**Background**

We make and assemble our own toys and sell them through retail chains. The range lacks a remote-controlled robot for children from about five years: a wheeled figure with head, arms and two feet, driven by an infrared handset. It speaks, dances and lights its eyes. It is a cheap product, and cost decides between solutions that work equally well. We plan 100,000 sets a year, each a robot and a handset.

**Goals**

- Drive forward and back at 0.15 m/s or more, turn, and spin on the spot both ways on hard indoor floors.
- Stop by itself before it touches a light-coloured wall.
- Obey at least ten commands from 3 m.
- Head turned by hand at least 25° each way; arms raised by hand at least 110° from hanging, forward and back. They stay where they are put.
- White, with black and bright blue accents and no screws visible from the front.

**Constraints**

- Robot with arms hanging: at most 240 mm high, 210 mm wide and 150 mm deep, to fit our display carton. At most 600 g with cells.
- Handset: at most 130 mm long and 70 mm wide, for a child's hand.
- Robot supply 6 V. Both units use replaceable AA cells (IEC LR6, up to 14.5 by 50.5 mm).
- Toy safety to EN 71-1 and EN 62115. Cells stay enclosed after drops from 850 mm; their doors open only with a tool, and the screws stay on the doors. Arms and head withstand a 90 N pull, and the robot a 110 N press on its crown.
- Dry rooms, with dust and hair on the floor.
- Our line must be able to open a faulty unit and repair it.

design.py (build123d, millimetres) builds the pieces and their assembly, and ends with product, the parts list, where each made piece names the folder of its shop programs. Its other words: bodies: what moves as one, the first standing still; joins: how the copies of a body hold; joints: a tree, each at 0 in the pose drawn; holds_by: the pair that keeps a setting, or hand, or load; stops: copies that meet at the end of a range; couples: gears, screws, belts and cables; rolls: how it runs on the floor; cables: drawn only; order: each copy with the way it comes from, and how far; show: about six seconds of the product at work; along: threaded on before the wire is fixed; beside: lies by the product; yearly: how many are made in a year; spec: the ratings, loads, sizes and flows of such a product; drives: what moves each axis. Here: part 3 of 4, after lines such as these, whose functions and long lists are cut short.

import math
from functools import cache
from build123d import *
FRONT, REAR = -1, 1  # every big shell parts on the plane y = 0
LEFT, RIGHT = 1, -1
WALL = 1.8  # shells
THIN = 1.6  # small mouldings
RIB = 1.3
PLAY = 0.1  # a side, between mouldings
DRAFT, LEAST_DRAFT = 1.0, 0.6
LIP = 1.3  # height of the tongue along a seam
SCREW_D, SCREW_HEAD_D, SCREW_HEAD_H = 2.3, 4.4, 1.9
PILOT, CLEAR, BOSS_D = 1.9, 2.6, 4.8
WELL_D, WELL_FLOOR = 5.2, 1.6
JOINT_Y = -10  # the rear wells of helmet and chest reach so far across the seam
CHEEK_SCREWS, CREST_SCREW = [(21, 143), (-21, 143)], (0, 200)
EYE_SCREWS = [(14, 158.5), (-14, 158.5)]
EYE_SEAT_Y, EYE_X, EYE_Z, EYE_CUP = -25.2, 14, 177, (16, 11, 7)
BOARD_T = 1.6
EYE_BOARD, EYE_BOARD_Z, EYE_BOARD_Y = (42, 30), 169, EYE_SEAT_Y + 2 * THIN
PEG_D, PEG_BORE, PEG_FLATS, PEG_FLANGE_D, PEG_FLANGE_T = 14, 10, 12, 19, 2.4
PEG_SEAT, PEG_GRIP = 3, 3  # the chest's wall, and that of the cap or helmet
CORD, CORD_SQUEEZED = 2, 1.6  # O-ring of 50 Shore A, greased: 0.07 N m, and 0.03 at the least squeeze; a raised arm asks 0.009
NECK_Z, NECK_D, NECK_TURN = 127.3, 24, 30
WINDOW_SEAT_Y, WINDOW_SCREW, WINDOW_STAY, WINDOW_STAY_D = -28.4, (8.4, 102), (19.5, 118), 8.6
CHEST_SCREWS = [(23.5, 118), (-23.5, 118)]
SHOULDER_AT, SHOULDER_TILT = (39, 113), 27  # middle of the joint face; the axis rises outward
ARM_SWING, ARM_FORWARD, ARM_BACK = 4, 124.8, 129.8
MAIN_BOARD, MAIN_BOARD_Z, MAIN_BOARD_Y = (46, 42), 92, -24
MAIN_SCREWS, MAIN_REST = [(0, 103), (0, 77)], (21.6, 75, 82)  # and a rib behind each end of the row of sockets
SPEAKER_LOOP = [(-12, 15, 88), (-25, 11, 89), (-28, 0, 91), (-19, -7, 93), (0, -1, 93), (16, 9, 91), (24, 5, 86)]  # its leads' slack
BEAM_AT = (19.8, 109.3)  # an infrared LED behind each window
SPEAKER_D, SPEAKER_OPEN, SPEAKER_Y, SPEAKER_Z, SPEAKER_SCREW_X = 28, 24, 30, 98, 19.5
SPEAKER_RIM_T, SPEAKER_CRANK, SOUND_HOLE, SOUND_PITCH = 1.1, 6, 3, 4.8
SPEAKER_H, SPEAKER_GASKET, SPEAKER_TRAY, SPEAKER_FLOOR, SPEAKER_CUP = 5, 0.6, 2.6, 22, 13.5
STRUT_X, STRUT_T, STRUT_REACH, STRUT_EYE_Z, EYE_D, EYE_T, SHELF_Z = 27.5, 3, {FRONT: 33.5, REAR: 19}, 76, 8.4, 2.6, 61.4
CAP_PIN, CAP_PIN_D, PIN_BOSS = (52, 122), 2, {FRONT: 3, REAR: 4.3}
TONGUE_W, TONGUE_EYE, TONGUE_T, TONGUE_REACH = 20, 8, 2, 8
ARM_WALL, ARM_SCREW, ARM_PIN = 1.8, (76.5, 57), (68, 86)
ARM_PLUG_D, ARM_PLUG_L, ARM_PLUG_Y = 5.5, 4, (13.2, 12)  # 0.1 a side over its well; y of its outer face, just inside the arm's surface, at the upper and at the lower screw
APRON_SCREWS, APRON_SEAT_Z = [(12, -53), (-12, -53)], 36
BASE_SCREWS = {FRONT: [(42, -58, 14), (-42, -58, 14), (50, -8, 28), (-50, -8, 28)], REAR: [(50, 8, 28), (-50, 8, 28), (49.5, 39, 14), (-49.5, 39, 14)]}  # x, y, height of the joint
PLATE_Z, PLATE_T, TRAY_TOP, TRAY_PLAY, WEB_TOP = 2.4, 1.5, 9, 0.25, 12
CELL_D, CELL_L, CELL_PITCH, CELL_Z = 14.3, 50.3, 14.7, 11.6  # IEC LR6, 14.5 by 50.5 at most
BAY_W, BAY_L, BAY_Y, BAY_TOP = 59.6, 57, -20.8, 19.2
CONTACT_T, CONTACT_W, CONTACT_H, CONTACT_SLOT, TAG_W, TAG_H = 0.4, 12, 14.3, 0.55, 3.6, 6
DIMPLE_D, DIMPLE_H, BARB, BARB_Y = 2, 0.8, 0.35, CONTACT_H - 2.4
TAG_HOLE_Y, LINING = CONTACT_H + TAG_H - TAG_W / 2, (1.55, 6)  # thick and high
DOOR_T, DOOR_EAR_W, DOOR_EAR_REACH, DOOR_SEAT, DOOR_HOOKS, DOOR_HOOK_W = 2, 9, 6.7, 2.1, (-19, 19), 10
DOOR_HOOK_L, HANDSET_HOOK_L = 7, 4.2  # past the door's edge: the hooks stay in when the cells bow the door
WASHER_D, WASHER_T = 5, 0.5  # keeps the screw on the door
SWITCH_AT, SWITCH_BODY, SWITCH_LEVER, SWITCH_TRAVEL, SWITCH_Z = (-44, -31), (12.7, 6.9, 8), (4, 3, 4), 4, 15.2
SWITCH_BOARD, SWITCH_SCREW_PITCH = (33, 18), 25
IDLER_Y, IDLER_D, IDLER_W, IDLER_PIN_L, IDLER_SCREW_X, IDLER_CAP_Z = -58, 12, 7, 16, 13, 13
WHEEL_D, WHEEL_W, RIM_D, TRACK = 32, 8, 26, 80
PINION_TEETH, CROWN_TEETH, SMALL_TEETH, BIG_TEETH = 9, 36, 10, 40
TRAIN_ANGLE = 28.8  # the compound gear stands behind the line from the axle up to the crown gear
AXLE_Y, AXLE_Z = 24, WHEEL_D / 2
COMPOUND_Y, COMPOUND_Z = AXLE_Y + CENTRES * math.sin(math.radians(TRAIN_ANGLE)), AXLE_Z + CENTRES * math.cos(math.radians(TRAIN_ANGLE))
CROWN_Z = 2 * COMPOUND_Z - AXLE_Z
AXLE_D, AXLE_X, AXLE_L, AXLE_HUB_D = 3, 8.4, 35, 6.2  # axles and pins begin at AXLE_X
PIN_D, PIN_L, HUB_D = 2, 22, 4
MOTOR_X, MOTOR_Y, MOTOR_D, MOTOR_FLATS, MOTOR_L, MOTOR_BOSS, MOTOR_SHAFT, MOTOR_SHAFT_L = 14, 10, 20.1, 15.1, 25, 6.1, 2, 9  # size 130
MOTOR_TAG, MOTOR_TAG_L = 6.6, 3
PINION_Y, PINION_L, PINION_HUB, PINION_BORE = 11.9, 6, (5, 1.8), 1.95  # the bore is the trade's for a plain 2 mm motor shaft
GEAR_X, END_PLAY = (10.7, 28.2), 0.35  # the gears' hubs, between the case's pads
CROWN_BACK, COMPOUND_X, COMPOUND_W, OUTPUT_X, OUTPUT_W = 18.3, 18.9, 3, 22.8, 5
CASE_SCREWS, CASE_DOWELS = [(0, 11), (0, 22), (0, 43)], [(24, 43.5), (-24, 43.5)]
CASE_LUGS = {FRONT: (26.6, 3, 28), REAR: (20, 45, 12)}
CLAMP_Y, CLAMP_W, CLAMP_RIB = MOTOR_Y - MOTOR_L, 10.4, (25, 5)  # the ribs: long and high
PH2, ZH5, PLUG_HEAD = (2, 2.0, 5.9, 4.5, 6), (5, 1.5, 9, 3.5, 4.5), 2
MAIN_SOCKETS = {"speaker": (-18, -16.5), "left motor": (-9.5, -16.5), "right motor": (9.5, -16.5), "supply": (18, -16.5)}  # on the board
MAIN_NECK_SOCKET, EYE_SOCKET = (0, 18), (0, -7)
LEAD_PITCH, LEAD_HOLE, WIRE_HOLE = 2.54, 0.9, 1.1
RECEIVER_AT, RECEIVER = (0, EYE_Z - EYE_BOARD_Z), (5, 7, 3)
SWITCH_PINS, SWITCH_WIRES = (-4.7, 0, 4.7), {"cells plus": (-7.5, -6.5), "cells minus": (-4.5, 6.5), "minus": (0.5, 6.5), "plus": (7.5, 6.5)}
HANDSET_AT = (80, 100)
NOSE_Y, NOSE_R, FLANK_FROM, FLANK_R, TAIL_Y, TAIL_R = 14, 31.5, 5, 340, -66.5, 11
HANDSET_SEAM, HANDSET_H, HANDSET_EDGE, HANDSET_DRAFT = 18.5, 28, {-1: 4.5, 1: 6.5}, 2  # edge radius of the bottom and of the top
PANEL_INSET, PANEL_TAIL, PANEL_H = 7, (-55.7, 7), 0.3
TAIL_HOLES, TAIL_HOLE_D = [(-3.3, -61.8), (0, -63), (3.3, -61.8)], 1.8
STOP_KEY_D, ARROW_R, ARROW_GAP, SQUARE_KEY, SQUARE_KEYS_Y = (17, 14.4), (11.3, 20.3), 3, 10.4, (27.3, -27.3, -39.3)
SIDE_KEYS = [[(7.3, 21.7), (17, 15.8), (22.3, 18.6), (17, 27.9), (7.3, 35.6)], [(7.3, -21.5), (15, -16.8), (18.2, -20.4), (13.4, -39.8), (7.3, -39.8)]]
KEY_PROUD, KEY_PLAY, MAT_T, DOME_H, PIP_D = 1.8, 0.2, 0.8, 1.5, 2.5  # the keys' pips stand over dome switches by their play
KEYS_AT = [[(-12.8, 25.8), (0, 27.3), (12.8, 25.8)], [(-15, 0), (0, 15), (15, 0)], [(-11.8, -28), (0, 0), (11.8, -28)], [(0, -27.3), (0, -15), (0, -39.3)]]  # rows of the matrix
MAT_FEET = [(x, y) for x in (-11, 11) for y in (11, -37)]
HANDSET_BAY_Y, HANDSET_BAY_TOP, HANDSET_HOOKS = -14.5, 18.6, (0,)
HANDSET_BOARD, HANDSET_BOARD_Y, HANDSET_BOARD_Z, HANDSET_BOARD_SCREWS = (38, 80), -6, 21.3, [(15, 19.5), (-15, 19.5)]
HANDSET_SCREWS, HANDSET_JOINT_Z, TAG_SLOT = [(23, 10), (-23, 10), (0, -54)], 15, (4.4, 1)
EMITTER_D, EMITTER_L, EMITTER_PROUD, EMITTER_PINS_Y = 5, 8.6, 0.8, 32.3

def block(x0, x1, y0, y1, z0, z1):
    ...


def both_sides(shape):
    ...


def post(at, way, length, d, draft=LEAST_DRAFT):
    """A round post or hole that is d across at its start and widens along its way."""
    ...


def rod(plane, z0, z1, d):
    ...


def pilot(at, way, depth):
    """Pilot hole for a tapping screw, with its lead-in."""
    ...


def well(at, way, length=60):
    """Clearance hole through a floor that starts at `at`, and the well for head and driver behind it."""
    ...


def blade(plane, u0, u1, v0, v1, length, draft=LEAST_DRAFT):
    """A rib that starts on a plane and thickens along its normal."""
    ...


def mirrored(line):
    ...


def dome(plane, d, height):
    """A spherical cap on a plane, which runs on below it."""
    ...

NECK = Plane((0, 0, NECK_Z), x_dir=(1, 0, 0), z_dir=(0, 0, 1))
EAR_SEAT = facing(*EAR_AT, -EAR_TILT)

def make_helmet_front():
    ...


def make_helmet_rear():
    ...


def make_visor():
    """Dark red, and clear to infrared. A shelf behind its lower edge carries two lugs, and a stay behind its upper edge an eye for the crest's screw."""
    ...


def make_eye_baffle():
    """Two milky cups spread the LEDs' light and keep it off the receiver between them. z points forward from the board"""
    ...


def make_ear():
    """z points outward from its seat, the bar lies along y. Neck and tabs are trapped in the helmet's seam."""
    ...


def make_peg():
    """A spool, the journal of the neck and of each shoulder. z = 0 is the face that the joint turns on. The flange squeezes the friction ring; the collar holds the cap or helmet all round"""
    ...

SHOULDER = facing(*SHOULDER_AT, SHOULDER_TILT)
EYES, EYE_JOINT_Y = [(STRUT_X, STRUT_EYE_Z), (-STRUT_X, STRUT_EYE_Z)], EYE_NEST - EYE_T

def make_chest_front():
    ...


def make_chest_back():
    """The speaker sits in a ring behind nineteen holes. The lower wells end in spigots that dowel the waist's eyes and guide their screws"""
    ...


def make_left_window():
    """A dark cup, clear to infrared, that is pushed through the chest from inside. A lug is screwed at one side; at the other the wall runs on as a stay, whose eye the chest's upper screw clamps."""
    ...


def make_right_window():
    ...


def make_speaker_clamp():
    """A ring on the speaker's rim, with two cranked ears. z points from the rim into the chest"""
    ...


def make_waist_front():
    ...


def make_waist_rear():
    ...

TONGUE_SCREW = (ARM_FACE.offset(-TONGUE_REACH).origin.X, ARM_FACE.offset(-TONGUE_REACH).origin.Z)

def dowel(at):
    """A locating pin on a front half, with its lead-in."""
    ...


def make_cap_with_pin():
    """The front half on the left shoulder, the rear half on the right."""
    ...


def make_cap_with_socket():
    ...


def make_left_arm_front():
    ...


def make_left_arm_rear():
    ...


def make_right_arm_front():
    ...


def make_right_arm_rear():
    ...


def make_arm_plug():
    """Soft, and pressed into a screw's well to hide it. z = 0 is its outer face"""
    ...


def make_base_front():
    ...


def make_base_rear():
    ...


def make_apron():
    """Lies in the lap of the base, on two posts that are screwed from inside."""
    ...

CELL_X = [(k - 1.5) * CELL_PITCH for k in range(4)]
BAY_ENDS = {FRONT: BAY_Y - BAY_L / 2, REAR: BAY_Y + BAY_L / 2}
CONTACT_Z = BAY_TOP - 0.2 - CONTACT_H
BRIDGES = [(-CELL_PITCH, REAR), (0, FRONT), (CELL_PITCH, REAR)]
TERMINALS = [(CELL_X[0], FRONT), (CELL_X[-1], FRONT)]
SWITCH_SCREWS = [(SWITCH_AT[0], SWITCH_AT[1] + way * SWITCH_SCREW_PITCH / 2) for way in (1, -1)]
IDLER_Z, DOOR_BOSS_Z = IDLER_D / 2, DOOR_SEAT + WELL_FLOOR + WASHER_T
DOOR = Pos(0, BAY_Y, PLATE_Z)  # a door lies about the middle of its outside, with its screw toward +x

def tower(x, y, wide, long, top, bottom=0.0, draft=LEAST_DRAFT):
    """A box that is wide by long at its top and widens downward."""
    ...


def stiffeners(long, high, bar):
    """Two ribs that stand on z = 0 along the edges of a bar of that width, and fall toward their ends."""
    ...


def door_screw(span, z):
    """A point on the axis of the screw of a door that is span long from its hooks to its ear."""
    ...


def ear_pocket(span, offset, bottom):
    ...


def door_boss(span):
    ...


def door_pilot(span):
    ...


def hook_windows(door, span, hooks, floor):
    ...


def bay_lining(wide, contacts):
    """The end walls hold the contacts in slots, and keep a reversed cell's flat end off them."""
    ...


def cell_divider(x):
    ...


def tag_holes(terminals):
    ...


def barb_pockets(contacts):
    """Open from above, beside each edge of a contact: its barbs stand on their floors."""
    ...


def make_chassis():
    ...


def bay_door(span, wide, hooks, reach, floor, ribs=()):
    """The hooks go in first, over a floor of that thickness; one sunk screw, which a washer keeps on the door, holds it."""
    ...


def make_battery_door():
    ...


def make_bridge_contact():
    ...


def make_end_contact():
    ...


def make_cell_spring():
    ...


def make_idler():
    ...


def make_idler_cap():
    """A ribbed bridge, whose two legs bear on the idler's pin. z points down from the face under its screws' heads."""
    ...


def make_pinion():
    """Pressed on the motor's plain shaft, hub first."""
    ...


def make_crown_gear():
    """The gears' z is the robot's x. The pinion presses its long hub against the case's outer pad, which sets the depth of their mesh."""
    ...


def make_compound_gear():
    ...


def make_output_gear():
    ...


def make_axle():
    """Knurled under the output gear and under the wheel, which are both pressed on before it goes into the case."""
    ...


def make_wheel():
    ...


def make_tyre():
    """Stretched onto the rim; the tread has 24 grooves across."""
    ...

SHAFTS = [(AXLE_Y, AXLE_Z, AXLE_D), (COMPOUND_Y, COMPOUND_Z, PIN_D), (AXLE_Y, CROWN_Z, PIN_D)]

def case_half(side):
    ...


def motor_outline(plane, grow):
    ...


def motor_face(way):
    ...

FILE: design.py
def make_gear_case_front():
    """Carries the motors in two cradles, two dowels, and the fingers that hold the compound gears' pins down in their slots."""
    with BuildPart() as case:
        add(case_half(FRONT))
        for way in (LEFT, RIGHT):
            extrude(motor_outline(motor_face(way).offset(0.5), PLAY + 1.5), amount=-16, taper=LEAST_DRAFT)
            extrude(motor_outline(motor_face(way), PLAY), amount=-17, taper=-LEAST_DRAFT, mode=Mode.SUBTRACT)
            add(rod(motor_face(way), -1, 3, MOTOR_BOSS + PLAY), mode=Mode.SUBTRACT)
        add(post((0, CLAMP_Y, CROWN_Z), (0, 1, 0), MOTOR_L + 0.5, BOSS_D))
        add(pilot((0, CLAMP_Y, CROWN_Z), (0, 1, 0), 18), mode=Mode.SUBTRACT)
        tip = Plane((0, COMPOUND_Y - (PIN_D + PLAY) / 2, COMPOUND_Z), x_dir=(0, 0, 1), z_dir=(0, -1, 0))
        for x0, x1 in ((AXLE_X, GEAR_X[0] - END_PLAY - PLAY), (GEAR_X[1] + END_PLAY + PLAY, AXLE_X + PIN_L)):
            add(both_sides(blade(tip, -0.9, 0.9, -x0, -x1, COMPOUND_Y - AXLE_Y)))
        add([dowel((x, AXLE_Y, z)) for x, z in CASE_DOWELS])
        add([pilot((x, AXLE_Y, z), (0, -1, 0), 11) for x, z in CASE_SCREWS], mode=Mode.SUBTRACT)
    return case.part


def make_gear_case_rear():
    with BuildPart() as case:
        add(case_half(REAR))
        add([well((x, AXLE_Y, z), (0, 1, 0), 25) for x, z in CASE_SCREWS], mode=Mode.SUBTRACT)
        add([post((x, AXLE_Y, z), (0, 1, 0), 7, CAP_PIN_D + 2 * PLAY, -LEAST_DRAFT) for x, z in CASE_DOWELS], mode=Mode.SUBTRACT)
    return case.part


def make_motor_clamp():
    """A ribbed bar across both motors' end caps, between their tags."""
    with BuildPart() as clamp:
        with BuildSketch():
            SlotCenterToCenter(2 * MOTOR_X, CLAMP_W)
            Circle(CLEAR / 2, mode=Mode.SUBTRACT)
            with GridLocations(2 * MOTOR_X, 1, 2, 1):
                Circle(MOTOR_BOSS / 2 + PLAY, mode=Mode.SUBTRACT)
        extrude(amount=THIN)
        with Locations((0, 0, THIN)):
            add(stiffeners(*CLAMP_RIB, CLAMP_W))
    return clamp.part


# ---------------------------------------------------------------- handset

LOWER, UPPER = -1, 1
HANDSET_BAY = Pos(0, HANDSET_BAY_Y - BAY_Y, HANDSET_BAY_TOP - BAY_TOP)  # the robot's bay, for two cells
HANDSET_BAY_W, HANDSET_DOOR = BAY_W - 2 * CELL_PITCH, Pos(0, HANDSET_BAY_Y) * Rot(0, 0, 90)
HANDSET_TERMINALS = [(x, FRONT) for x in CELL_X[1:3]]
HANDSET_CONTACTS = [(0, REAR, CONTACT_W + CELL_PITCH), *((x, side, CONTACT_W) for x, side in HANDSET_TERMINALS)]
MAT_Z = HANDSET_H - WALL - MAT_T
EMITTER = Plane((0, NOSE_Y + NOSE_R + EMITTER_PROUD - EMITTER_L, HANDSET_SEAM), x_dir=(-1, 0, 0), z_dir=(0, 1, 0))


def handset_outline(offset, tail=None):
    """A round nose, two long arcs and a blunt tail: its y and the radius of its corners."""
    tail_y, corner = tail or (TAIL_Y - offset, TAIL_R + offset)
    with BuildSketch() as outline:
        with BuildLine():
            nose = CenterArc((0, NOSE_Y), NOSE_R + offset, -FLANK_FROM, 180 + 2 * FLANK_FROM)
            flank = JernArc(nose @ 1, nose % 1, FLANK_R + offset, 15)
            Line(flank @ 1, mirror(flank, Plane.YZ).edge() @ 1)
        make_face()
        with Locations((0, tail_y)):
            Rectangle(2 * NOSE_R, NOSE_R, align=(Align.CENTER, Align.MAX), mode=Mode.SUBTRACT)
        fillet(outline.vertices().group_by(Axis.Y)[0], corner)
    return outline.sketch


def handset_body(half, offset):
    """The lower or upper half as a solid, offset from its outside."""
    with BuildPart() as body:
        with BuildSketch(Plane.XY.offset(HANDSET_SEAM)):
            add(handset_outline(offset))
        extrude(amount=(HANDSET_H - HANDSET_SEAM if half == UPPER else HANDSET_SEAM) + offset, dir=(0, 0, half), taper=HANDSET_DRAFT)
        fillet(body.edges().group_by(Axis.Z)[-1 if half == UPPER else 0], HANDSET_EDGE[half] + offset)
    return body.part


def handset_keys(offset):
    """Stop in the middle, four arrows round it, three square keys and four at the sides."""
    with BuildSketch() as keys:
        Circle(ARROW_R[1] + offset)
        Circle(ARROW_R[0] - offset, mode=Mode.SUBTRACT)
        for angle in (45, -45):
            Rectangle(3 * ARROW_R[1], ARROW_GAP - 2 * offset, rotation=angle, mode=Mode.SUBTRACT)
        with Locations(*[(0, y) for y in SQUARE_KEYS_Y]):
            Rectangle(SQUARE_KEY + 2 * offset, SQUARE_KEY + 2 * offset)
        for line in (*SIDE_KEYS, *(mirrored(line)[::-1] for line in SIDE_KEYS)):
            outline = Wire.make_polygon(line)
            add(Face(outline.offset_2d(offset, Kind.INTERSECTION) if offset else outline))
        fillet(keys.vertices(), 2.2 + offset)
        Circle(STOP_KEY_D[0] / 2 + offset)
    return keys.sketch


def emitter_seat(offset=0.0):
    return rod(EMITTER, 2, EMITTER_L + 1, EMITTER_D + PLAY + 2 * offset)


def make_handset_top():
    with BuildPart() as room:
        add(handset_body(UPPER, -WALL))
        with BuildSketch(Plane.XY.offset(HANDSET_SEAM)):  # rebate
            add(handset_outline(PLAY - WALL / 2))
        extrude(amount=LIP + 2 * PLAY)
    with BuildPart() as top:
        add(handset_body(UPPER, 0))
        with BuildSketch(Plane.XY.offset(HANDSET_H)):
            add(handset_outline(-PANEL_INSET, PANEL_TAIL))
        extrude(amount=PANEL_H)
        add(room.part, mode=Mode.SUBTRACT)
        add([post((x, y, HANDSET_JOINT_Z), (0, 0, 1), HANDSET_H - WALL / 2 - HANDSET_JOINT_Z, BOSS_D) for x, y in HANDSET_SCREWS])
        with BuildSketch(Plane.XY.offset(HANDSET_SEAM)):
            add(handset_keys(KEY_PLAY))
            with Locations(*TAIL_HOLES):
                Circle(TAIL_HOLE_D / 2)
        extrude(amount=HANDSET_H, mode=Mode.SUBTRACT)
        add([emitter_seat(), *(pilot((x, y, HANDSET_JOINT_Z), (0, 0, 1), 11) for x, y in HANDSET_SCREWS)], mode=Mode.SUBTRACT)
    return top.part


def handset_hollows(offset, bottom):
    """The bay and the pocket for its door's screw, grown by offset."""
    return [tower(0, HANDSET_BAY_Y, HANDSET_BAY_W + 2 * offset, BAY_L + 2 * offset, HANDSET_BAY_TOP + offset, bottom), HANDSET_DOOR * ear_pocket(BAY_L, offset, bottom)]


def make_handset_bottom():
    """The board lies on two posts and two ribs over the battery bay"""
    with BuildPart() as bottom:
        add(handset_body(LOWER, 0))
        add(handset_body(LOWER, -WALL), mode=Mode.SUBTRACT)
        with BuildSketch(Plane.XY.offset(HANDSET_SEAM)):  # lip
            add(handset_outline(-WALL / 2))
            add(handset_outline(-WALL), mode=Mode.SUBTRACT)
        extrude(amount=LIP)
        add(emitter_seat() + block(-EMITTER_D / 2 - PLAY / 2, EMITTER_D / 2 + PLAY / 2, EMITTER.origin.Y, EMITTER.origin.Y + EMITTER_L, HANDSET_SEAM, HANDSET_H), mode=Mode.SUBTRACT)
        add(handset_hollows(PLATE_T, WALL - 0.5))
        add(HANDSET_DOOR * door_boss(BAY_L))
        add([post((x, y, HANDSET_JOINT_Z), (0, 0, -1), HANDSET_JOINT_Z - WALL + 0.5, WELL_D + 2 * RIB) for x, y in HANDSET_SCREWS])
        add([post((x, y, HANDSET_BOARD_Z), (0, 0, -1), HANDSET_BOARD_Z - WALL + 0.5, BOSS_D) for x, y in HANDSET_BOARD_SCREWS])
        add(both_sides(tower(CELL_X[2], HANDSET_BAY_Y, RIB, BAY_L - 10, HANDSET_BOARD_Z, HANDSET_BAY_TOP + 1)))
        add(handset_hollows(0, -1), mode=Mode.SUBTRACT)
        add([HANDSET_BAY * bay_lining(HANDSET_BAY_W, HANDSET_CONTACTS), HANDSET_BAY * cell_divider(0)])
        add([HANDSET_BAY * cut for cut in (*barb_pockets(HANDSET_CONTACTS), *tag_holes(HANDSET_TERMINALS))], mode=Mode.SUBTRACT)
        add([*hook_windows(HANDSET_DOOR, BAY_L, HANDSET_HOOKS, WALL), HANDSET_DOOR * door_pilot(BAY_L)], mode=Mode.SUBTRACT)
        add([well((x, y, HANDSET_JOINT_Z), (0, 0, -1), 20) for x, y in HANDSET_SCREWS], mode=Mode.SUBTRACT)
        add([pilot((x, y, HANDSET_BOARD_Z), (0, 0, -1), 18) for x, y in HANDSET_BOARD_SCREWS], mode=Mode.SUBTRACT)
    return bottom.part


def make_handset_door():
    return bay_door(BAY_L, HANDSET_BAY_W, HANDSET_HOOKS, HANDSET_HOOK_L, WALL, ribs=(-BAY_L / 4, BAY_L / 4))


def make_keypad():
    """Twelve keys on one mat, which four feet hold against the top. Under each key a pip stands over its switch."""
    board = HANDSET_BOARD_Z + BOARD_T
    pip = board + DOME_H + KEY_PLAY
    with BuildPart() as keypad:
        with BuildSketch(Plane.XY.offset(MAT_Z)):
            add(handset_outline(-PANEL_INSET, (SQUARE_KEYS_Y[-1] - SQUARE_KEY, PANEL_TAIL[1])))
            with Locations(*[(x + math.copysign(2, x), y) for x, y in HANDSET_SCREWS[:2]]):
                SlotCenterToCenter(4, BOSS_D + 0.8, mode=Mode.SUBTRACT)
        extrude(amount=MAT_T)
        with BuildSketch(Plane.XY.offset(MAT_Z + MAT_T)):
            add(handset_keys(0))
        extrude(amount=WALL + KEY_PROUD)
        fillet(keypad.edges().group_by(Axis.Z)[-1], 0.6)
        add(post((0, 0, HANDSET_H + KEY_PROUD), (0, 0, 1), 0.5, STOP_KEY_D[1], -30))
        add([post((x, y, pip), (0, 0, 1), MAT_Z - pip, PIP_D, 10) for row in KEYS_AT for x, y in row])
        add([post((x, y, board), (0, 0, 1), MAT_Z - board, PIP_D, 10) for x, y in MAT_FEET])
    return keypad.part


# ---------------------------------------------------------------- boards

def socket_pins(kind, at):
    poles, pitch = kind[:2]
    return [(at[0] + (k - (poles - 1) / 2) * pitch, at[1]) for k in range(poles)]


LED_AT = [(way * EYE_X, EYE_Z - EYE_BOARD_Z) for way in (LEFT, RIGHT)]
RECEIVER_PINS = [(RECEIVER_AT[0] + k * LEAD_PITCH, RECEIVER_AT[1] - RECEIVER[1] / 2 - 1.5) for k in (-1, 0, 1)]
MAIN_HOLES = [(-x, z - MAIN_BOARD_Z) for x, z in MAIN_SCREWS]
EYE_HOLES = [(x, z - EYE_BOARD_Z) for x, z in EYE_SCREWS]
SWITCH_HOLES = [(way * SWITCH_SCREW_PITCH / 2, 0) for way in (1, -1)]
BEAMS = [(-way * BEAM_AT[0], BEAM_AT[1] - MAIN_BOARD_Z) for way in (LEFT, RIGHT)]
BEAM_PINS = [[(x, y + way * LEAD_PITCH / 2) for way in (-1, 1)] for x, y in BEAMS]
HANDSET_HOLES = [(x, y - HANDSET_BOARD_Y) for x, y in HANDSET_BOARD_SCREWS]
HANDSET_TAGS = [(x, HANDSET_BAY_Y - BAY_L / 2 + TAG_SLOT[1] / 2 - HANDSET_BOARD_Y) for x, _ in HANDSET_TERMINALS]
EMITTER_PINS = socket_pins((2, LEAD_PITCH), (0, EMITTER_PINS_Y - HANDSET_BOARD_Y))


def bare_board(size, *holes, slots=()):
    with BuildPart() as board:
        with BuildSketch():
            RectangleRounded(*size, 2)
            for d, places in holes:
                with Locations(*places):
                    Circle(d / 2, mode=Mode.SUBTRACT)
            for place in slots:
                with Locations(place):
                    SlotOverall(*TAG_SLOT, mode=Mode.SUBTRACT)
        extrude(amount=BOARD_T)
    return board.part


def make_main_board():
    return bare_board(MAIN_BOARD, (CLEAR, MAIN_HOLES), (0.75, [p for at in MAIN_SOCKETS.values() for p in socket_pins(PH2, at)]), (0.73, socket_pins(ZH5, MAIN_NECK_SOCKET)),
                      (LEAD_HOLE, [p for pins in BEAM_PINS for p in pins]))


def make_eye_board():
    return bare_board(EYE_BOARD, (CLEAR, EYE_HOLES), (0.73, socket_pins(ZH5, EYE_SOCKET)), (LEAD_HOLE, [*RECEIVER_PINS, *(p for at in LED_AT for p in socket_pins((2, LEAD_PITCH), at))]))


def make_switch_board():
    return bare_board(SWITCH_BOARD, (CLEAR, SWITCH_HOLES), (1.6, [(x, 0) for x in SWITCH_PINS]), (WIRE_HOLE, SWITCH_WIRES.values()))

def make_handset_board():
    """The end contacts' tags are soldered in its two slots."""
    return bare_board(HANDSET_BOARD, (CLEAR, HANDSET_HOLES), (LEAD_HOLE, EMITTER_PINS), slots=HANDSET_TAGS)


# ---------------------------------------------------------------- bought parts

def make_screw(length):
    """Pan-head tapping screw 2.3."""
    with BuildPart() as screw:
        with BuildSketch(Plane.XZ):
            Polygon((0, -length), (0.25, -length), (SCREW_D / 2, 0.8 * SCREW_D - length), (SCREW_D / 2, 0), (SCREW_HEAD_D / 2, 0), (SCREW_HEAD_D / 2, 1.1), (1.45, SCREW_HEAD_H), (0, SCREW_HEAD_H), align=None)
        revolve(axis=Axis.Z)
        with BuildSketch(Plane.XY.offset(SCREW_HEAD_H)):
            Rectangle(2.3, 0.5)
            Rectangle(0.5, 2.3)
        extrude(amount=-1, mode=Mode.SUBTRACT)
    return screw.part


def make_washer():
    with BuildPart() as washer:
        with BuildSketch():
            Circle(WASHER_D / 2)
            Circle(SCREW_D / 2, mode=Mode.SUBTRACT)  # its teeth reach into the thread
        extrude(amount=WASHER_T)
    return washer.part


def make_pin(length):
    with BuildPart() as pin:
        add(rod(Plane.XY, 0, length, PIN_D))
        chamfer(pin.edges().filter_by(GeomType.CIRCLE), 0.2)
    return pin.part


def make_friction_ring():
    with BuildPart() as o_ring:
        Torus((PEG_D + CORD) / 2, CORD / 2)
    return o_ring.part


def make_cell():
    with BuildPart() as cell:
        add(rod(Plane.XY, 0, CELL_L - 1.2, CELL_D))
        chamfer(cell.edges().filter_by(GeomType.CIRCLE), 0.45)
        add(rod(Plane.XY, CELL_L - 1.2, CELL_L, 5.1))
    return cell.part


def make_motor():
    with BuildPart() as motor:
        extrude(motor_outline(Plane.XY, 0), amount=5 - MOTOR_L)
        fillet(motor.faces().sort_by(Axis.Z)[-1].edges(), 0.9)
        extrude(motor_outline(Plane.XY.offset(5 - MOTOR_L), -0.5), amount=-5)  # end cap
        add([rod(Plane.XY, 0, 1.6, MOTOR_BOSS), rod(Plane.XY, -MOTOR_L - 1.5, -MOTOR_L, MOTOR_BOSS)])
        add(both_sides(block(MOTOR_TAG - 0.2, MOTOR_TAG + 0.2, -1, 1, -MOTOR_L - MOTOR_TAG_L, -MOTOR_L)))
        add(rod(Plane.XY, -2.6, 3, MOTOR_SHAFT + 0.04), mode=Mode.SUBTRACT)
    return motor.part


def make_motor_shaft():
    with BuildPart() as shaft:
        add(rod(Plane.XY, -2.5, MOTOR_SHAFT_L, MOTOR_SHAFT))
        chamfer(shaft.edges().group_by(Axis.Z)[-1], 0.2)
    return shaft.part


def make_capacitor():
    """A ceramic disc, its leads bent out to the motor's tags."""
    with BuildPart() as capacitor:
        Cylinder(2.2, 1.5)
        fillet(capacitor.edges().filter_by(GeomType.CIRCLE), 0.6)
        Box(2 * MOTOR_TAG - 0.4, 0.5, 0.5)
    return capacitor.part


def make_speaker():
    """The rim's front lies on z = 0, the magnet points to -z, the solder pads lie at -y."""
    inner, floor, rim_back = SPEAKER_OPEN / 2 - 0.8, SPEAKER_FLOOR / 2, -SPEAKER_RIM_T
    with BuildPart() as speaker:
        with BuildSketch(Plane.XZ):
            Polygon((0, -1), (SPEAKER_CUP * 0.36, -2), (inner, -SPEAKER_GASKET), (SPEAKER_OPEN / 2, -SPEAKER_GASKET), (SPEAKER_OPEN / 2, 0), (SPEAKER_D / 2, 0), (SPEAKER_D / 2, rim_back), (inner + 0.5, rim_back),
                    (floor + 0.4, -SPEAKER_TRAY - 0.5), (SPEAKER_CUP / 2, -SPEAKER_TRAY - 0.5), (SPEAKER_CUP / 2, -SPEAKER_H), (0, -SPEAKER_H), align=None)
        revolve(axis=Axis.Z)
        add(block(-2.6, 2.6, -floor + 0.3, -SPEAKER_CUP / 2 - 0.3, -SPEAKER_TRAY - 1.1, -SPEAKER_TRAY - 0.5))
    return speaker.part


def make_switch_body():
    long, wide, high = SWITCH_BODY
    with BuildPart() as body:
        Box(long, wide, high, align=(Align.CENTER, Align.CENTER, Align.MIN))
        with Locations((0, 0, high)):
            Box(SWITCH_LEVER[0] + SWITCH_TRAVEL, SWITCH_LEVER[1] + 0.2, 2, mode=Mode.SUBTRACT)
        with Locations(*[(x, 0, -1.2) for x in SWITCH_PINS]):
            Box(1.2, 0.4, 4)
    return body.part


def make_switch_lever():
    with BuildPart() as lever:
        with Locations((-SWITCH_TRAVEL / 2, 0, SWITCH_BODY[2] - 0.95)):
            Box(*SWITCH_LEVER[:2], SWITCH_LEVER[2] + 0.95, align=(Align.CENTER, Align.CENTER, Align.MIN))
    return lever.part


def leads(places, below=BOARD_T + 1):
    return [post((x, y, 0.5), (0, 0, -1), below + 0.5, 0.5, 0) for x, y in places]


def make_led():
    with BuildPart() as led:
        add(rod(Plane.XY, 0, 5.2, 3))
        fillet(led.edges().sort_by(Axis.Z)[-1], 1.45)
        add([rod(Plane.XY, 0, 1, 3.8), *leads(socket_pins((2, LEAD_PITCH), (0, 0)))])
    return led.part


def make_emitter():
    """A 5 mm lamp, its leads bent up into the handset's board."""
    bend, rise = EMITTER_PINS_Y - EMITTER.origin.Y, HANDSET_BOARD_Z + BOARD_T + 1 - HANDSET_SEAM
    with BuildPart() as led:
        add(rod(Plane.XY, 0, EMITTER_L, EMITTER_D))
        fillet(led.edges().sort_by(Axis.Z)[-1], EMITTER_D / 2 - 0.05)
        add(rod(Plane.XY, 0, 1, EMITTER_D + 0.8))
        for x, _ in EMITTER_PINS:
            add([block(x - 0.25, x + 0.25, -0.25, 0.25, bend - 0.25, 0), block(x - 0.25, x + 0.25, 0, rise, bend - 0.25, bend + 0.25)])
    return led.part


def make_receiver():
    """Lies on its back, its three leads bent down into the board."""
    wide, high, deep = RECEIVER
    with BuildPart() as receiver:
        Box(wide + 0.8, high, deep, align=(Align.CENTER, Align.CENTER, Align.MIN))
        add(dome(Plane.XY.offset(deep), 4, 1.7))
        places = [(x - RECEIVER_AT[0], y - RECEIVER_AT[1]) for x, y in RECEIVER_PINS]
        add([*leads(places), *(block(x - 0.3, x + 0.3, y - 0.3, 0, 0.3, 0.8) for x, y in places)])
    return receiver.part


def plug_nose(kind, tight=0.0):
    """The part of a plug that goes into its socket, with the rib that keys it."""
    _, _, long, wide, high = kind
    return block(0.6 - long / 2 - tight, long / 2 - 0.6 + tight, 0.6 - wide / 2, wide / 2 - 0.9, 1, high) + block(-0.6, 0.6, 0, wide / 2 - 0.4, 1, high)


def make_socket(kind):
    with BuildPart() as socket:
        Box(*kind[2:], align=(Align.CENTER, Align.CENTER, Align.MIN))
        add(plug_nose(kind), mode=Mode.SUBTRACT)
        add(leads(socket_pins(kind, (0, 0))))
    return socket.part


def make_plug(kind):
    with BuildPart() as plug:
        add(plug_nose(kind, 0.02))
        with Locations((0, 0, kind[4])):
            Box(*kind[2:4], PLUG_HEAD, align=(Align.CENTER, Align.CENTER, Align.MIN))
    return plug.part


# ---------------------------------------------------------------- places

SIDES = (LEFT, RIGHT)
TURNED = Rot(0, 0, 180)
MAIN = Plane((0, MAIN_BOARD_Y, MAIN_BOARD_Z), x_dir=(-1, 0, 0), z_dir=(0, 1, 0))
EYE = Plane((0, EYE_BOARD_Y + BOARD_T, EYE_BOARD_Z), x_dir=(1, 0, 0), z_dir=(0, -1, 0))
SWITCH = Plane((*SWITCH_AT, SWITCH_Z + BOARD_T), x_dir=(0, 1, 0), z_dir=(0, 0, -1))
SPEAKER = Plane((0, SPEAKER_Y, SPEAKER_Z), x_dir=(-1, 0, 0), z_dir=(0, 1, 0))
HANDSET = Pos(*HANDSET_AT) * Rot(0, 0, -90)
HANDSET_PCB = Plane((0, HANDSET_BOARD_Y, HANDSET_BOARD_Z))
IN_HANDSET = HANDSET * HANDSET_BAY
CELLS = [*((Location(), x, end) for x, end in zip(CELL_X, (FRONT, REAR) * 2)), *((IN_HANDSET, x, end) for x, end in zip(CELL_X[1:3], (FRONT, REAR)))]  # the bay, the place in it, and the end of the plus pole
DOORS = {"door": (DOOR, BAY_W), "handset door": (HANDSET * HANDSET_DOOR, BAY_L)}


def shoulder_axis(way):
    """Turning about it raises the arm forward."""
    return Vector(-SHOULDER.z_dir.X, 0, -way * SHOULDER.z_dir.Z)


def swung(way):
    at = Vector(way * SHOULDER_AT[0], 0, SHOULDER_AT[1])
    return Pos(at) * Location((0, 0, 0), tuple(shoulder_axis(way)), ARM_SWING) * Pos(-at)


def along(at, way):
    return Plane(at, z_dir=way).location


def on_top(board, at):
    return board.location * Pos(*at, BOARD_T)


def on_shaft(way, y, z, angle=0.0):
    return Plane((0, y, z), x_dir=(0, 1, 0), z_dir=(way, 0, 0)).location * Rot(0, 0, way * angle)


def on_bay_end(x, side):
    return Plane((x, BAY_ENDS[side], CONTACT_Z), x_dir=(side, 0, 0), z_dir=(0, -side, 0)).location


# The gears stand tooth in gap
OUTPUT_TURN = 90 - TRAIN_ANGLE + 180 / BIG_TEETH
COMPOUND_TURN = 270 - TRAIN_ANGLE
CROWN_TURN = 270 + TRAIN_ANGLE - (0.5 - (90 + TRAIN_ANGLE - COMPOUND_TURN) * BIG_TEETH / 360 % 1) * 360 / SMALL_TEETH
PINION_TURN = ((180 - CROWN_TURN) * CROWN_TEETH / 360 % 1 - 0.5) * 360 / PINION_TEETH
RATIO = CROWN_TEETH / PINION_TEETH * (BIG_TEETH / SMALL_TEETH) ** 2

PEGS = [NECK.location, swung(LEFT) * SHOULDER.location, swung(RIGHT) * TURNED * SHOULDER.location]
SMALL_SOCKETS = [on_top(MAIN, at) for at in MAIN_SOCKETS.values()]
NECK_SOCKETS = [on_top(MAIN, MAIN_NECK_SOCKET), EYE.location * Pos(*EYE_SOCKET, 0) * Rot(0, 180, 0)]
BACK, AHEAD, UP, DOWN = (0, 1, 0), (0, -1, 0), (0, 0, 1), (0, 0, -1)
SCREWS = {"apron": [along((x, y, APRON_SEAT_Z - WELL_FLOOR), DOWN) for x, y in APRON_SCREWS],
          "speaker": [along((way * SPEAKER_SCREW_X, SPEAKER_Y - SPEAKER_RIM_T - SPEAKER_CRANK - THIN, SPEAKER_Z), AHEAD) for way in SIDES],
          "helmet": [along((x, JOINT_Y + WELL_FLOOR, z), BACK) for x, z in CHEEK_SCREWS],
          "left arm": [swung(LEFT) * along((ARM_SCREW[0], WELL_FLOOR, ARM_SCREW[1]), BACK)],
          "right arm": [swung(RIGHT) * along((-ARM_SCREW[0], WELL_FLOOR, ARM_SCREW[1]), BACK)],
          "windows": [along((way * WINDOW_SCREW[0], WINDOW_SEAT_Y + THIN, WINDOW_SCREW[1]), BACK) for way in SIDES],
          "main board": [on_top(MAIN, at) for at in MAIN_HOLES],
          "gear case": [along((x, AXLE_Y + WELL_FLOOR, z), BACK) for x, z in CASE_SCREWS],
          "motor clamp": [along((0, CLAMP_Y - THIN, CROWN_Z), AHEAD)],
          "case lugs": [along((way * x, y, z + THIN), UP) for x, y, z in CASE_LUGS.values() for way in SIDES],
          "idler cap": [along((way * IDLER_SCREW_X, IDLER_Y, IDLER_CAP_Z + WALL), UP) for way in SIDES],
          "switch board": [along((x, y, SWITCH_Z + BOARD_T), UP) for x, y in SWITCH_SCREWS],
          "chassis": [along((x, y, z - WELL_FLOOR), DOWN) for x, y, z in BASE_SCREWS[FRONT] + BASE_SCREWS[REAR]],
          **{name: [door * along(door_screw(span, DOOR_SEAT), DOWN)] for name, (door, span) in DOORS.items()},
          "handset board": [HANDSET * on_top(HANDSET_PCB, at) for at in HANDSET_HOLES],
          "handset": [HANDSET * along((x, y, HANDSET_JOINT_Z - WELL_FLOOR), DOWN) for x, y in HANDSET_SCREWS]}
LONG_SCREWS = {"eyes": [along((x, EYE_BOARD_Y + BOARD_T, z), BACK) for x, z in EYE_SCREWS],
               "left shoulder": [swung(LEFT) * along((TONGUE_SCREW[0], TONGUE_T + WELL_FLOOR, TONGUE_SCREW[1]), BACK)],
               "right shoulder": [swung(RIGHT) * along((-TONGUE_SCREW[0], TONGUE_T + WELL_FLOOR, TONGUE_SCREW[1]), BACK)],
               "helmet": [along((CREST_SCREW[0], JOINT_Y + WELL_FLOOR, CREST_SCREW[1]), BACK)],
               "chest": [along((x, JOINT_Y + WELL_FLOOR, z), BACK) for x, z in CHEST_SCREWS],
               "waist": [along((x, EYE_T + WELL_FLOOR, z), BACK) for x, z in EYES]}


def screws(*where):
    """The names of the screws at these places."""
    names = []
    for piece, table in (("Screw", SCREWS), ("Long screw", LONG_SCREWS)):
        names += [f"{piece}-{k + 1}" for k, key in enumerate(key for key, places in table.items() for _ in places) if key in where]
    return names


def copies(piece, count, first=1):
    return [f"{piece}-{k}" for k in range(first, first + count)]


def put(names, way, travel=40, **words):
    return {"put": names if isinstance(names, list) else [names], "from": list(way), "travel": travel, **words}


def wire(colour, d, *points):
    """A lead through points (x, y, z) on the frame, or (x, y, z, body)."""
    spots = [Vector(*p[:3]) for p in points]
    ways = [(spots[min(k + 1, len(spots) - 1)] - spots[max(k - 1, 0)]).normalized() for k in range(len(spots))]
    return {"d": d, "finish": f"{colour} plastic", "through": [[p[3] if len(p) > 3 else "frame", list(s), list(w)] for p, s, w in zip(points, spots, ways)]}


def plug_wire(name, pole):
    """The last points of a lead, into the back of its plug on the main board."""
    x, y, z = MAIN.from_local_coords((*socket_pins(PH2, MAIN_SOCKETS[name])[pole], BOARD_T + PH2[4] + PLUG_HEAD))
    return [(x, y + 4, z), (x, y, z)]


def slack(x):
    return [(x, 2, 61), (x, 15, 63), (x, 20, 70), (x, 14, 76), (x, 0, 75.5)]


def switch_wire(name):
    x, y, z = SWITCH.from_local_coords((*SWITCH_WIRES[name], 0))
    return [(x, y, z), (x, y, z + 4)]


def harness():
    tag_y, tag_z = BAY_ENDS[FRONT] + CONTACT_T, CONTACT_Z + TAG_HOLE_Y
    leads = [wire("red", 1.2, *switch_wire("cells plus"), (-45, -39, 26), (-33, -40, 27), (CELL_X[0] - 2, tag_y + 6, tag_z + 0.5), (CELL_X[0], tag_y, tag_z)),
             wire("black", 1.2, *switch_wire("cells minus"), (-31, -34, 26), (0, -35, 24), (CELL_X[-1] - 4, tag_y + 8, tag_z), (CELL_X[-1], tag_y, tag_z))]
    for pole, (name, colour) in enumerate((("plus", "red"), ("minus", "black"))):
        x = plug_wire("supply", pole)[0][0]
        leads.append(wire(colour, 1.2, *switch_wire(name), (-31, -22 - 4 * pole, 34), (x - 4, -20 - pole, 46), (x - 2, -14, 57), *slack(x), *plug_wire("supply", pole)))
    for way, name in ((LEFT, "left motor"), (RIGHT, "right motor")):
        for pole, colour in enumerate(("yellow", "blue")):
            z, x, y = CROWN_Z + (1 - 2 * pole) * MOTOR_TAG, plug_wire(name, pole)[0][0], CLAMP_Y - MOTOR_TAG_L
            bend = [(way * MOTOR_X, y, z), (way * (MOTOR_X - 1), y - 3.5, z + 2)] + [(way * (MOTOR_X - 5), y - 4, 46)] * pole
            leads.append(wire(colour, 1.2, *bend, (way * (MOTOR_X - 2 - 4 * pole), y - 1, 54), (x, -11, 60), *slack(x), *plug_wire(name, pole)))
    for pole in (0, 1):
        x, y, z = SPEAKER.from_local_coords((2.6 * pole - 1.3, -(SPEAKER_FLOOR + SPEAKER_CUP) / 4, -SPEAKER_TRAY - 1.1))
        leads.append(wire("white", 1.0, (x, y, z), (x, y - 5, z), *[(u, v, w + 1.5 * pole) for u, v, w in SPEAKER_LOOP], (plug_wire("speaker", pole)[0][0], -3, 80), *plug_wire("speaker", pole)))
    low, high = ((place * Pos(0, 0, ZH5[4] + PLUG_HEAD)).position for place in NECK_SOCKETS)
    for (x, _), colour in zip(socket_pins(ZH5, (0, 0))[::-1], ("red", "black", "green", "yellow", "orange")):
        leads.append(wire(colour, 0.8, (x, low.Y, low.Z), (x, low.Y + 4, low.Z), (x, -3, low.Z + 3), (0.7 * x, 0, NECK_Z - 8), (0.7 * x, 0, NECK_Z + 7, "head"), (x, 5, 147, "head"), (x, -2, high.Z - 2, "head"), (x, high.Y + 4, high.Z, "head"), (x, high.Y, high.Z, "head")))
    return leads


if __name__ == "__main__":
    ear, peg, friction_ring, cap_with_pin, cap_with_socket = make_ear(), make_peg(), make_friction_ring(), make_cap_with_pin(), make_cap_with_socket()
    pinion, crown_gear, compound_gear, output_gear, axle, wheel, tyre = make_pinion(), make_crown_gear(), make_compound_gear(), make_output_gear(), make_axle(), make_wheel(), make_tyre()
    motor, motor_shaft, capacitor, gear_pin, led = make_motor(), make_motor_shaft(), make_capacitor(), make_pin(PIN_L), make_led()
    bridge_contact, end_contact, cell_spring, cell = make_bridge_contact(), make_end_contact(), make_cell_spring(), make_cell()
    small_socket, small_plug, neck_socket, neck_plug = make_socket(PH2), make_plug(PH2), make_socket(ZH5), make_plug(ZH5)
    screw, long_screw, washer, arm_plug = make_screw(8), make_screw(12), make_washer(), make_arm_plug()
    assembly = Compound(children=[
        Location() * make_chassis(),  # Chassis-1
        Location() * make_base_front(),  # Base front-1
        Location() * make_base_rear(),  # Base rear-1
        Location() * make_apron(),  # Apron-1
        Location() * make_waist_front(),  # Waist front-1
        Location() * make_waist_rear(),  # Waist rear-1
        Location() * make_chest_front(),  # Chest front-1
        Location() * make_chest_back(),  # Chest back-1
        Location() * make_left_window(),  # Left window-1
        Location() * make_right_window(),  # Right window-1
        Location() * make_helmet_front(),  # Helmet front-1
        Location() * make_helmet_rear(),  # Helmet rear-1
        Location() * make_visor(),  # Visor-1
        *[turn * EAR_SEAT.location * ear for turn in (Location(), TURNED)],  # Ear
        *[place * peg for place in PEGS],  # Peg
        *[place * Pos(0, 0, -PEG_SEAT - CORD_SQUEEZED / 2) * friction_ring for place in PEGS],  # Friction ring
        *[place * cap_with_pin for place in (swung(LEFT), swung(RIGHT) * TURNED)],  # Shoulder cap with pin
        *[place * cap_with_socket for place in (swung(LEFT), swung(RIGHT) * TURNED)],  # Shoulder cap with socket
        swung(LEFT) * make_left_arm_front(),  # Left arm front-1
        swung(LEFT) * make_left_arm_rear(),  # Left arm rear-1
        swung(RIGHT) * make_right_arm_front(),  # Right arm front-1
        swung(RIGHT) * make_right_arm_rear(),  # Right arm rear-1
        *[swung(way) * along((way * x, y, z), BACK) * arm_plug for way in SIDES for (x, z), y in zip((TONGUE_SCREW, ARM_SCREW), ARM_PLUG_Y)],  # Arm plug
        on_top(EYE, (0, 0)) * make_eye_baffle(),  # Eye baffle-1
        EYE.location * make_eye_board(),  # Eye board-1
        *[on_top(EYE, at) * led for at in LED_AT],  # Eye LED
        on_top(EYE, RECEIVER_AT) * make_receiver(),  # Infrared receiver-1
        MAIN.location * make_main_board(),  # Main board-1
        *[MAIN.location * Pos(at) * Rot(180, 0, 90) * led for at in BEAMS],  # Obstacle LED
        *[place * small_socket for place in SMALL_SOCKETS],  # Two-pole socket
        *[place * small_plug for place in SMALL_SOCKETS],  # Two-pole plug
        *[place * neck_socket for place in NECK_SOCKETS],  # Five-pole socket
        *[place * neck_plug for place in NECK_SOCKETS],  # Five-pole plug
        SPEAKER.location * make_speaker(),  # Speaker-1
        SPEAKER.location * Pos(0, 0, -SPEAKER_RIM_T) * Rot(180, 0, 0) * make_speaker_clamp(),  # Speaker clamp-1
        Location() * make_gear_case_front(),  # Gear case front-1
        Location() * make_gear_case_rear(),  # Gear case rear-1
        *[motor_face(way).location * motor for way in SIDES],  # Motor
        *[motor_face(way).location * motor_shaft for way in SIDES],  # Motor shaft
        *[motor_face(way).location * Pos(0, 0, 0.5 - MOTOR_L - MOTOR_TAG_L) * capacitor for way in SIDES],  # Motor capacitor
        Plane((0, CLAMP_Y, CROWN_Z), x_dir=(1, 0, 0), z_dir=AHEAD).location * make_motor_clamp(),  # Motor clamp-1
        *[Plane((way * MOTOR_X, PINION_Y, CROWN_Z), x_dir=(way, 0, 0), z_dir=BACK).location * Rot(0, 0, -way * PINION_TURN) * pinion for way in SIDES],  # Pinion
        *[on_shaft(way, AXLE_Y, CROWN_Z, CROWN_TURN) * crown_gear for way in SIDES],  # Crown gear
        *[on_shaft(way, COMPOUND_Y, COMPOUND_Z, COMPOUND_TURN) * compound_gear for way in SIDES],  # Compound gear
        *[on_shaft(way, AXLE_Y, AXLE_Z, OUTPUT_TURN) * output_gear for way in SIDES],  # Output gear
        *[on_shaft(way, y, z) * Pos(0, 0, AXLE_X) * gear_pin for way in SIDES for y, z, _ in SHAFTS[1:]],  # Gear pin
        *[on_shaft(way, AXLE_Y, AXLE_Z) * axle for way in SIDES],  # Axle
        *[on_shaft(way, AXLE_Y, AXLE_Z) * wheel for way in SIDES],  # Wheel
        *[on_shaft(way, AXLE_Y, AXLE_Z, 7.5) * tyre for way in SIDES],  # Tyre
        on_shaft(LEFT, IDLER_Y, IDLER_Z) * make_idler(),  # Idler-1
        on_shaft(LEFT, IDLER_Y, IDLER_Z) * Pos(0, 0, -IDLER_PIN_L / 2) * make_pin(IDLER_PIN_L),  # Idler pin-1
        Pos(0, IDLER_Y, IDLER_CAP_Z + WALL) * Rot(180, 0, 0) * make_idler_cap(),  # Idler cap-1
        SWITCH.location * make_switch_board(),  # Switch board-1
        on_top(SWITCH, (0, 0)) * make_switch_body(),  # Switch body-1
        on_top(SWITCH, (0, 0)) * make_switch_lever(),  # Switch lever-1
        DOOR * make_battery_door(),  # Battery door-1
        HANDSET * make_handset_bottom(),  # Handset bottom-1
        HANDSET * make_handset_top(),  # Handset top-1
        HANDSET * make_keypad(),  # Keypad-1
        HANDSET * HANDSET_PCB.location * make_handset_board(),  # Handset board-1
        HANDSET * EMITTER.location * make_emitter(),  # Emitter-1
        HANDSET * HANDSET_DOOR * make_handset_door(),  # Handset door-1
        *[on_bay_end(x, side) * bridge_contact for x, side in BRIDGES],  # Bridge contact
        IN_HANDSET * on_bay_end(0, REAR) * bridge_contact,  # Bridge contact-4
        *[on_bay_end(x, side) * end_contact for x, side in TERMINALS],  # End contact
        *[IN_HANDSET * on_bay_end(x, side) * end_contact for x, side in HANDSET_TERMINALS],  # End contact
        *[bay * along((x, BAY_ENDS[-end] + end * CONTACT_T, CELL_Z), (0, end, 0)) * cell_spring for bay, x, end in CELLS],  # Cell spring
        *[bay * along((x, BAY_ENDS[end] - end * (CONTACT_T + DIMPLE_H + CELL_L), CELL_Z), (0, end, 0)) * cell for bay, x, end in CELLS],  # Cell
        *[door * Pos(door_screw(span, DOOR_BOSS_Z - WASHER_T)) * washer for door, span in DOORS.values()],  # Retaining washer
        *[place * screw for places in SCREWS.values() for place in places],  # Screw
        *[place * long_screw for places in LONG_SCREWS.values() for place in places],  # Long screw
    ])

WHITE, BLACK, BLUE = "white plastic", "#0b0b0d plastic", "#1496dc paint"
MADE = {
    ("ABS", WHITE): ["Chassis", "Base front", "Base rear", "Chest front", "Chest back", "Helmet front", "Helmet rear", "Left arm front", "Left arm rear", "Right arm front", "Right arm rear",
                     "Battery door", "Speaker clamp", "Idler cap", "Wheel", "Handset bottom", "Handset top", "Handset door"],
    ("ABS", BLACK): ["Waist front", "Waist rear", "Shoulder cap with pin", "Shoulder cap with socket"],
    ("PC", BLACK): ["Left window", "Right window"],
    ("silicone", "#a4a4a6 plastic"): ["Keypad"],
    ("ABS", BLUE): ["Apron", "Ear"],
    ("ABS", "#e6e0c8 plastic"): ["Gear case front", "Gear case rear", "Motor clamp"],
    ("PC", "#12060a plastic"): ["Visor"],
    ("PS", "#f2f2f2 plastic"): ["Eye baffle"],
    ("acetal (POM)", "#f4f2ea plastic"): ["Peg", "Pinion", "Compound gear", "Idler"],
    ("PA6", "#e9e2c4 plastic"): ["Crown gear", "Output gear"],
    ("TPE", "black rubber"): ["Tyre"],
    ("TPE", WHITE): ["Arm plug"],
    ("cold-heading steel C10C", "nickel"): ["Axle"],
    ("steel DC01", "nickel"): ["Bridge contact", "End contact"],
    ("spring steel", "nickel"): ["Cell spring"],
    ("FR4", "green"): ["Main board", "Eye board", "Switch board", "Handset board"]}
MOTOR_NAME, SWITCH_NAME = "small brushed DC motor 130, 6 V, 12500 rpm", "slide switch SPDT 30 V 2 A, 12.7 x 6.9, 4 mm travel, lever 4"
TRAINS = [(LEFT, "left", 1), (RIGHT, "right", 2)]
GEARS = [("compound", "Compound gear", COMPOUND_Y, COMPOUND_Z), ("crown", "Crown gear", AXLE_Y, CROWN_Z)]
SPRING_PLATES = ["Bridge contact-1", "Bridge contact-2", "Bridge contact-3", "End contact-2", "Bridge contact-4", "End contact-4"]


def turned(place, way):
    return (place * Pos(way)).position - place.position


def arm_steps(way, name, k):
    front, rear = ("Shoulder cap with pin", "Shoulder cap with socket")[::way]
    back, out = (turned(swung(way), v) for v in (BACK, (way * SHOULDER.z_dir.X, 0, SHOULDER.z_dir.Z)))
    return [{"group": f"{name} peg", "steps": [{"put": [f"Peg-{k + 1}"]}, put(f"Friction ring-{k + 1}", out, 15)]},
            {"group": f"{name} arm", "steps": [{"put": [f"{name.title()} arm front-1"]}, put(f"{front}-{k}", back), put(f"@{name} peg", back), put(f"{rear}-{k}", back), put(f"{name.title()} arm rear-1", back),
                                               put(screws(f"{name} arm", f"{name} shoulder"), back), put(copies("Arm plug", 2, 2 * k - 1), back)]}]


def train_steps(way, name, k):
    out = (way, 0, 0)
    return [{"group": f"{name} axle", "steps": [{"put": [f"Axle-{k}"]}, put(f"Output gear-{k}", (-way, 0, 0), 22), put(f"Wheel-{k}", out, 12), put(f"Tyre-{k}", out, 12)]},
            {"group": f"{name} train", "steps": [{"put": [f"Gear pin-{2 * k}"]}, put(f"Crown gear-{k}", out, 25), put(f"Compound gear-{k}", out, 25), put(f"Gear pin-{2 * k - 1}", out, 25), put(f"@{name} axle", out)]},
            {"group": f"{name} motor", "steps": [{"put": [f"Motor-{k}", f"Motor shaft-{k}"]}, put(f"Pinion-{k}", BACK, 10)]}]


def door_steps(name, reach):
    """The door swings up about its hooks."""
    door, span = DOORS[name]
    slide = reach - 0.7
    hinge = {"at": (door * Pos(-span / 2 - PLATE_T - 0.4, 0, PLATE_T)).position, "axis": turned(door, BACK), "angle": 8}
    return [{"put": [f"@{name}"], "turn": hinge, "path": [turned(door, (slide, 0, -slide / 7)), [0, 0, -20]]}, put(screws(name), DOWN, 15)]


product = {
    "name": "Robokid infrared toy robot",
    "yearly": 100000,
    "pieces": {
        **{name: {"folder": name.lower().replace(" ", "_"), "material": material, "finish": finish} for (material, finish), names in MADE.items() for name in names},
        "Motor": {"bought": MOTOR_NAME, "material": "steel", "finish": "zinc steel", "grams": 16.6},
        "Motor shaft": {"bought": MOTOR_NAME, "material": "steel", "finish": "steel", "grams": 0.27},
        "Motor capacitor": {"bought": "ceramic disc capacitor 100 nF 50 V", "material": "ceramic", "finish": "#c8782d plastic", "grams": 0.1},
        "Speaker": {"bought": "mylar-cone toy speaker, 28 mm, 8 ohm, 0.5 W", "material": "zinc steel", "finish": "zinc steel", "grams": 5.5},
        "Switch body": {"bought": SWITCH_NAME, "material": "zinc steel", "finish": "zinc steel", "grams": 1.54},
        "Switch lever": {"bought": SWITCH_NAME, "material": "pom", "finish": "black plastic", "grams": 0.3},
        "Eye LED": {"bought": "red LED lamp 3 mm, 2 V 20 mA", "material": "epoxy", "finish": "red plastic", "grams": 0.1},
        "Obstacle LED": {"bought": "infrared LED 3 mm, 940 nm, 1.3 V 50 mA", "material": "epoxy", "finish": "#30364a plastic", "grams": 0.1},
        "Emitter": {"bought": "infrared LED 5 mm, 940 nm, 1.3 V 100 mA", "material": "epoxy", "finish": "#8c1420 plastic", "grams": 0.3},
        "Infrared receiver": {"bought": "infrared receiver TSOP38238, 38 kHz, 3.3 V", "material": "epoxy", "finish": "black plastic", "grams": 0.3},
        "Two-pole socket": {"bought": "JST B2B-PH-K header, 2 A", "material": "PA6", "finish": "#efe9d8 plastic", "grams": 0.15},
        "Two-pole plug": {"bought": "JST PHR-2 plug, 2 A", "material": "PA6", "finish": "white plastic", "grams": 0.1},
        "Five-pole socket": {"bought": "JST B5B-ZR header, 1 A", "material": "PA6", "finish": "#efe9d8 plastic", "grams": 0.15},
        "Five-pole plug": {"bought": "JST ZHR-5 plug, 1 A", "material": "PA6", "finish": "white plastic", "grams": 0.1},
        "Friction ring": {"bought": "ORING 14x2", "material": "rubber NBR"},
        "Gear pin": {"bought": f"ISO2338 {PIN_D}x{PIN_L}"},
        "Idler pin": {"bought": "ISO2338 2x16"},
        "Cell": {"bought": "CELL AA", "grams": 23},
        "Retaining washer": {"bought": "nylon retaining washer for a 2.3 screw, 5 x 0.5", "material": "PA6", "finish": "white plastic", "grams": 0.01},
        "Screw": {"bought": "TAPPING 2.3x8"},
        "Long screw": {"bought": "TAPPING 2.3x12"}},
    "bodies": {
        "frame": ["Chassis-1"],
        "head": ["Helmet front-1", "Helmet rear-1", "Visor-1", *copies("Ear", 2), "Peg-1", "Friction ring-1", "Eye baffle-1", "Eye board-1", *copies("Eye LED", 2), "Infrared receiver-1",
                 "Five-pole socket-2", "Five-pole plug-2", *screws("helmet", "eyes")],
        **{f"{name} arm": [f"{name.title()} arm front-1", f"{name.title()} arm rear-1", f"Shoulder cap with pin-{k}", f"Shoulder cap with socket-{k}", f"Peg-{k + 1}", f"Friction ring-{k + 1}",
                           *screws(f"{name} arm", f"{name} shoulder"), *copies("Arm plug", 2, 2 * k - 1)] for _, name, k in TRAINS},
        **{f"{name} wheel": [f"Axle-{k}", f"Output gear-{k}", f"Wheel-{k}", f"Tyre-{k}"] for _, name, k in TRAINS},
        **{f"{name} {gear}": [f"{piece}-{k}"] for _, name, k in TRAINS for gear, piece, _, _ in GEARS},
        **{f"{name} rotor": [f"Motor shaft-{k}", f"Pinion-{k}"] for _, name, k in TRAINS},
        "idler": ["Idler-1"],
        "switch lever": ["Switch lever-1"]},
    "joins": [
        *[[f"{a}-{k}", f"{b}-{k}", "press"] for k in (1, 2) for a, b in (("Pinion", "Motor shaft"), ("Output gear", "Axle"), ("Wheel", "Axle"), ("Tyre", "Wheel"), ("Five-pole plug", "Five-pole socket"))],
        *[[f"Two-pole plug-{k}", f"Two-pole socket-{k}", "press"] for k in range(1, 5)],
        *[[plug, f"{name.title()} arm rear-1", "press"] for _, name, k in TRAINS for plug in copies("Arm plug", 2, 2 * k - 1)],
        *[[part, "Main board-1", "solder"] for part in (*copies("Two-pole socket", 4), "Five-pole socket-1", *copies("Obstacle LED", 2))],
        *[[part, "Handset board-1", "solder"] for part in ("Emitter-1", *copies("End contact", 2, 3))],
        *[[part, "Eye board-1", "solder"] for part in (*copies("Eye LED", 2), "Infrared receiver-1", "Five-pole socket-2")],
        ["Switch body-1", "Switch board-1", "solder"],
        *[[f"Motor capacitor-{k}", f"Motor-{k}", "solder"] for k in (1, 2)],
        *[[spring, plate, "solder"] for spring, plate in zip(copies("Cell spring", 6), SPRING_PLATES)],
        # The barbs plough through their slots before they stand in the pockets; nothing bends back
        *[[plate, "Chassis-1", "snap"] for plate in (*SPRING_PLATES[:4], "End contact-1")],
        *[[plate, "Handset bottom-1", "snap"] for plate in (*SPRING_PLATES[4:], "End contact-3")]],

    "joints": [
        {"name": "neck", "type": "hinge", "on": "frame", "moves": "head", "at": [0, 0, NECK_Z], "axis": UP, "range": [-NECK_TURN, NECK_TURN], "holds_by": ["Friction ring-1", "Chest front-1"]},
        *[{"name": f"{name} shoulder", "type": "hinge", "on": "frame", "moves": f"{name} arm", "at": [way * SHOULDER_AT[0], 0, SHOULDER_AT[1]], "axis": list(shoulder_axis(way)),
           "range": [-ARM_BACK - ARM_SWING, ARM_FORWARD - ARM_SWING], "holds_by": [f"Friction ring-{k + 1}", "Chest front-1"]} for way, name, k in TRAINS],
        *[{"name": f"{name} wheel", "type": "hinge", "on": "frame", "moves": f"{name} wheel", "at": [way * TRACK / 2, AXLE_Y, AXLE_Z], "axis": [1, 0, 0]} for way, name, _ in TRAINS],
        *[{"name": f"{name} {gear}", "type": "hinge", "on": "frame", "moves": f"{name} {gear}", "at": [way * CROWN_BACK, y, z], "axis": [1, 0, 0]} for way, name, _ in TRAINS for gear, _, y, z in GEARS],
        *[{"name": f"{name} rotor", "type": "hinge", "on": "frame", "moves": f"{name} rotor", "at": [way * MOTOR_X, MOTOR_Y, CROWN_Z], "axis": BACK} for way, name, _ in TRAINS],
        {"name": "idler", "type": "hinge", "on": "frame", "moves": "idler", "at": [0, IDLER_Y, IDLER_Z], "axis": [1, 0, 0]},
        {"name": "power switch", "type": "slide", "on": "frame", "moves": "switch lever", "at": [*SWITCH_AT, SWITCH_Z - SWITCH_BODY[2]], "axis": BACK, "range": [0, SWITCH_TRAVEL]}],
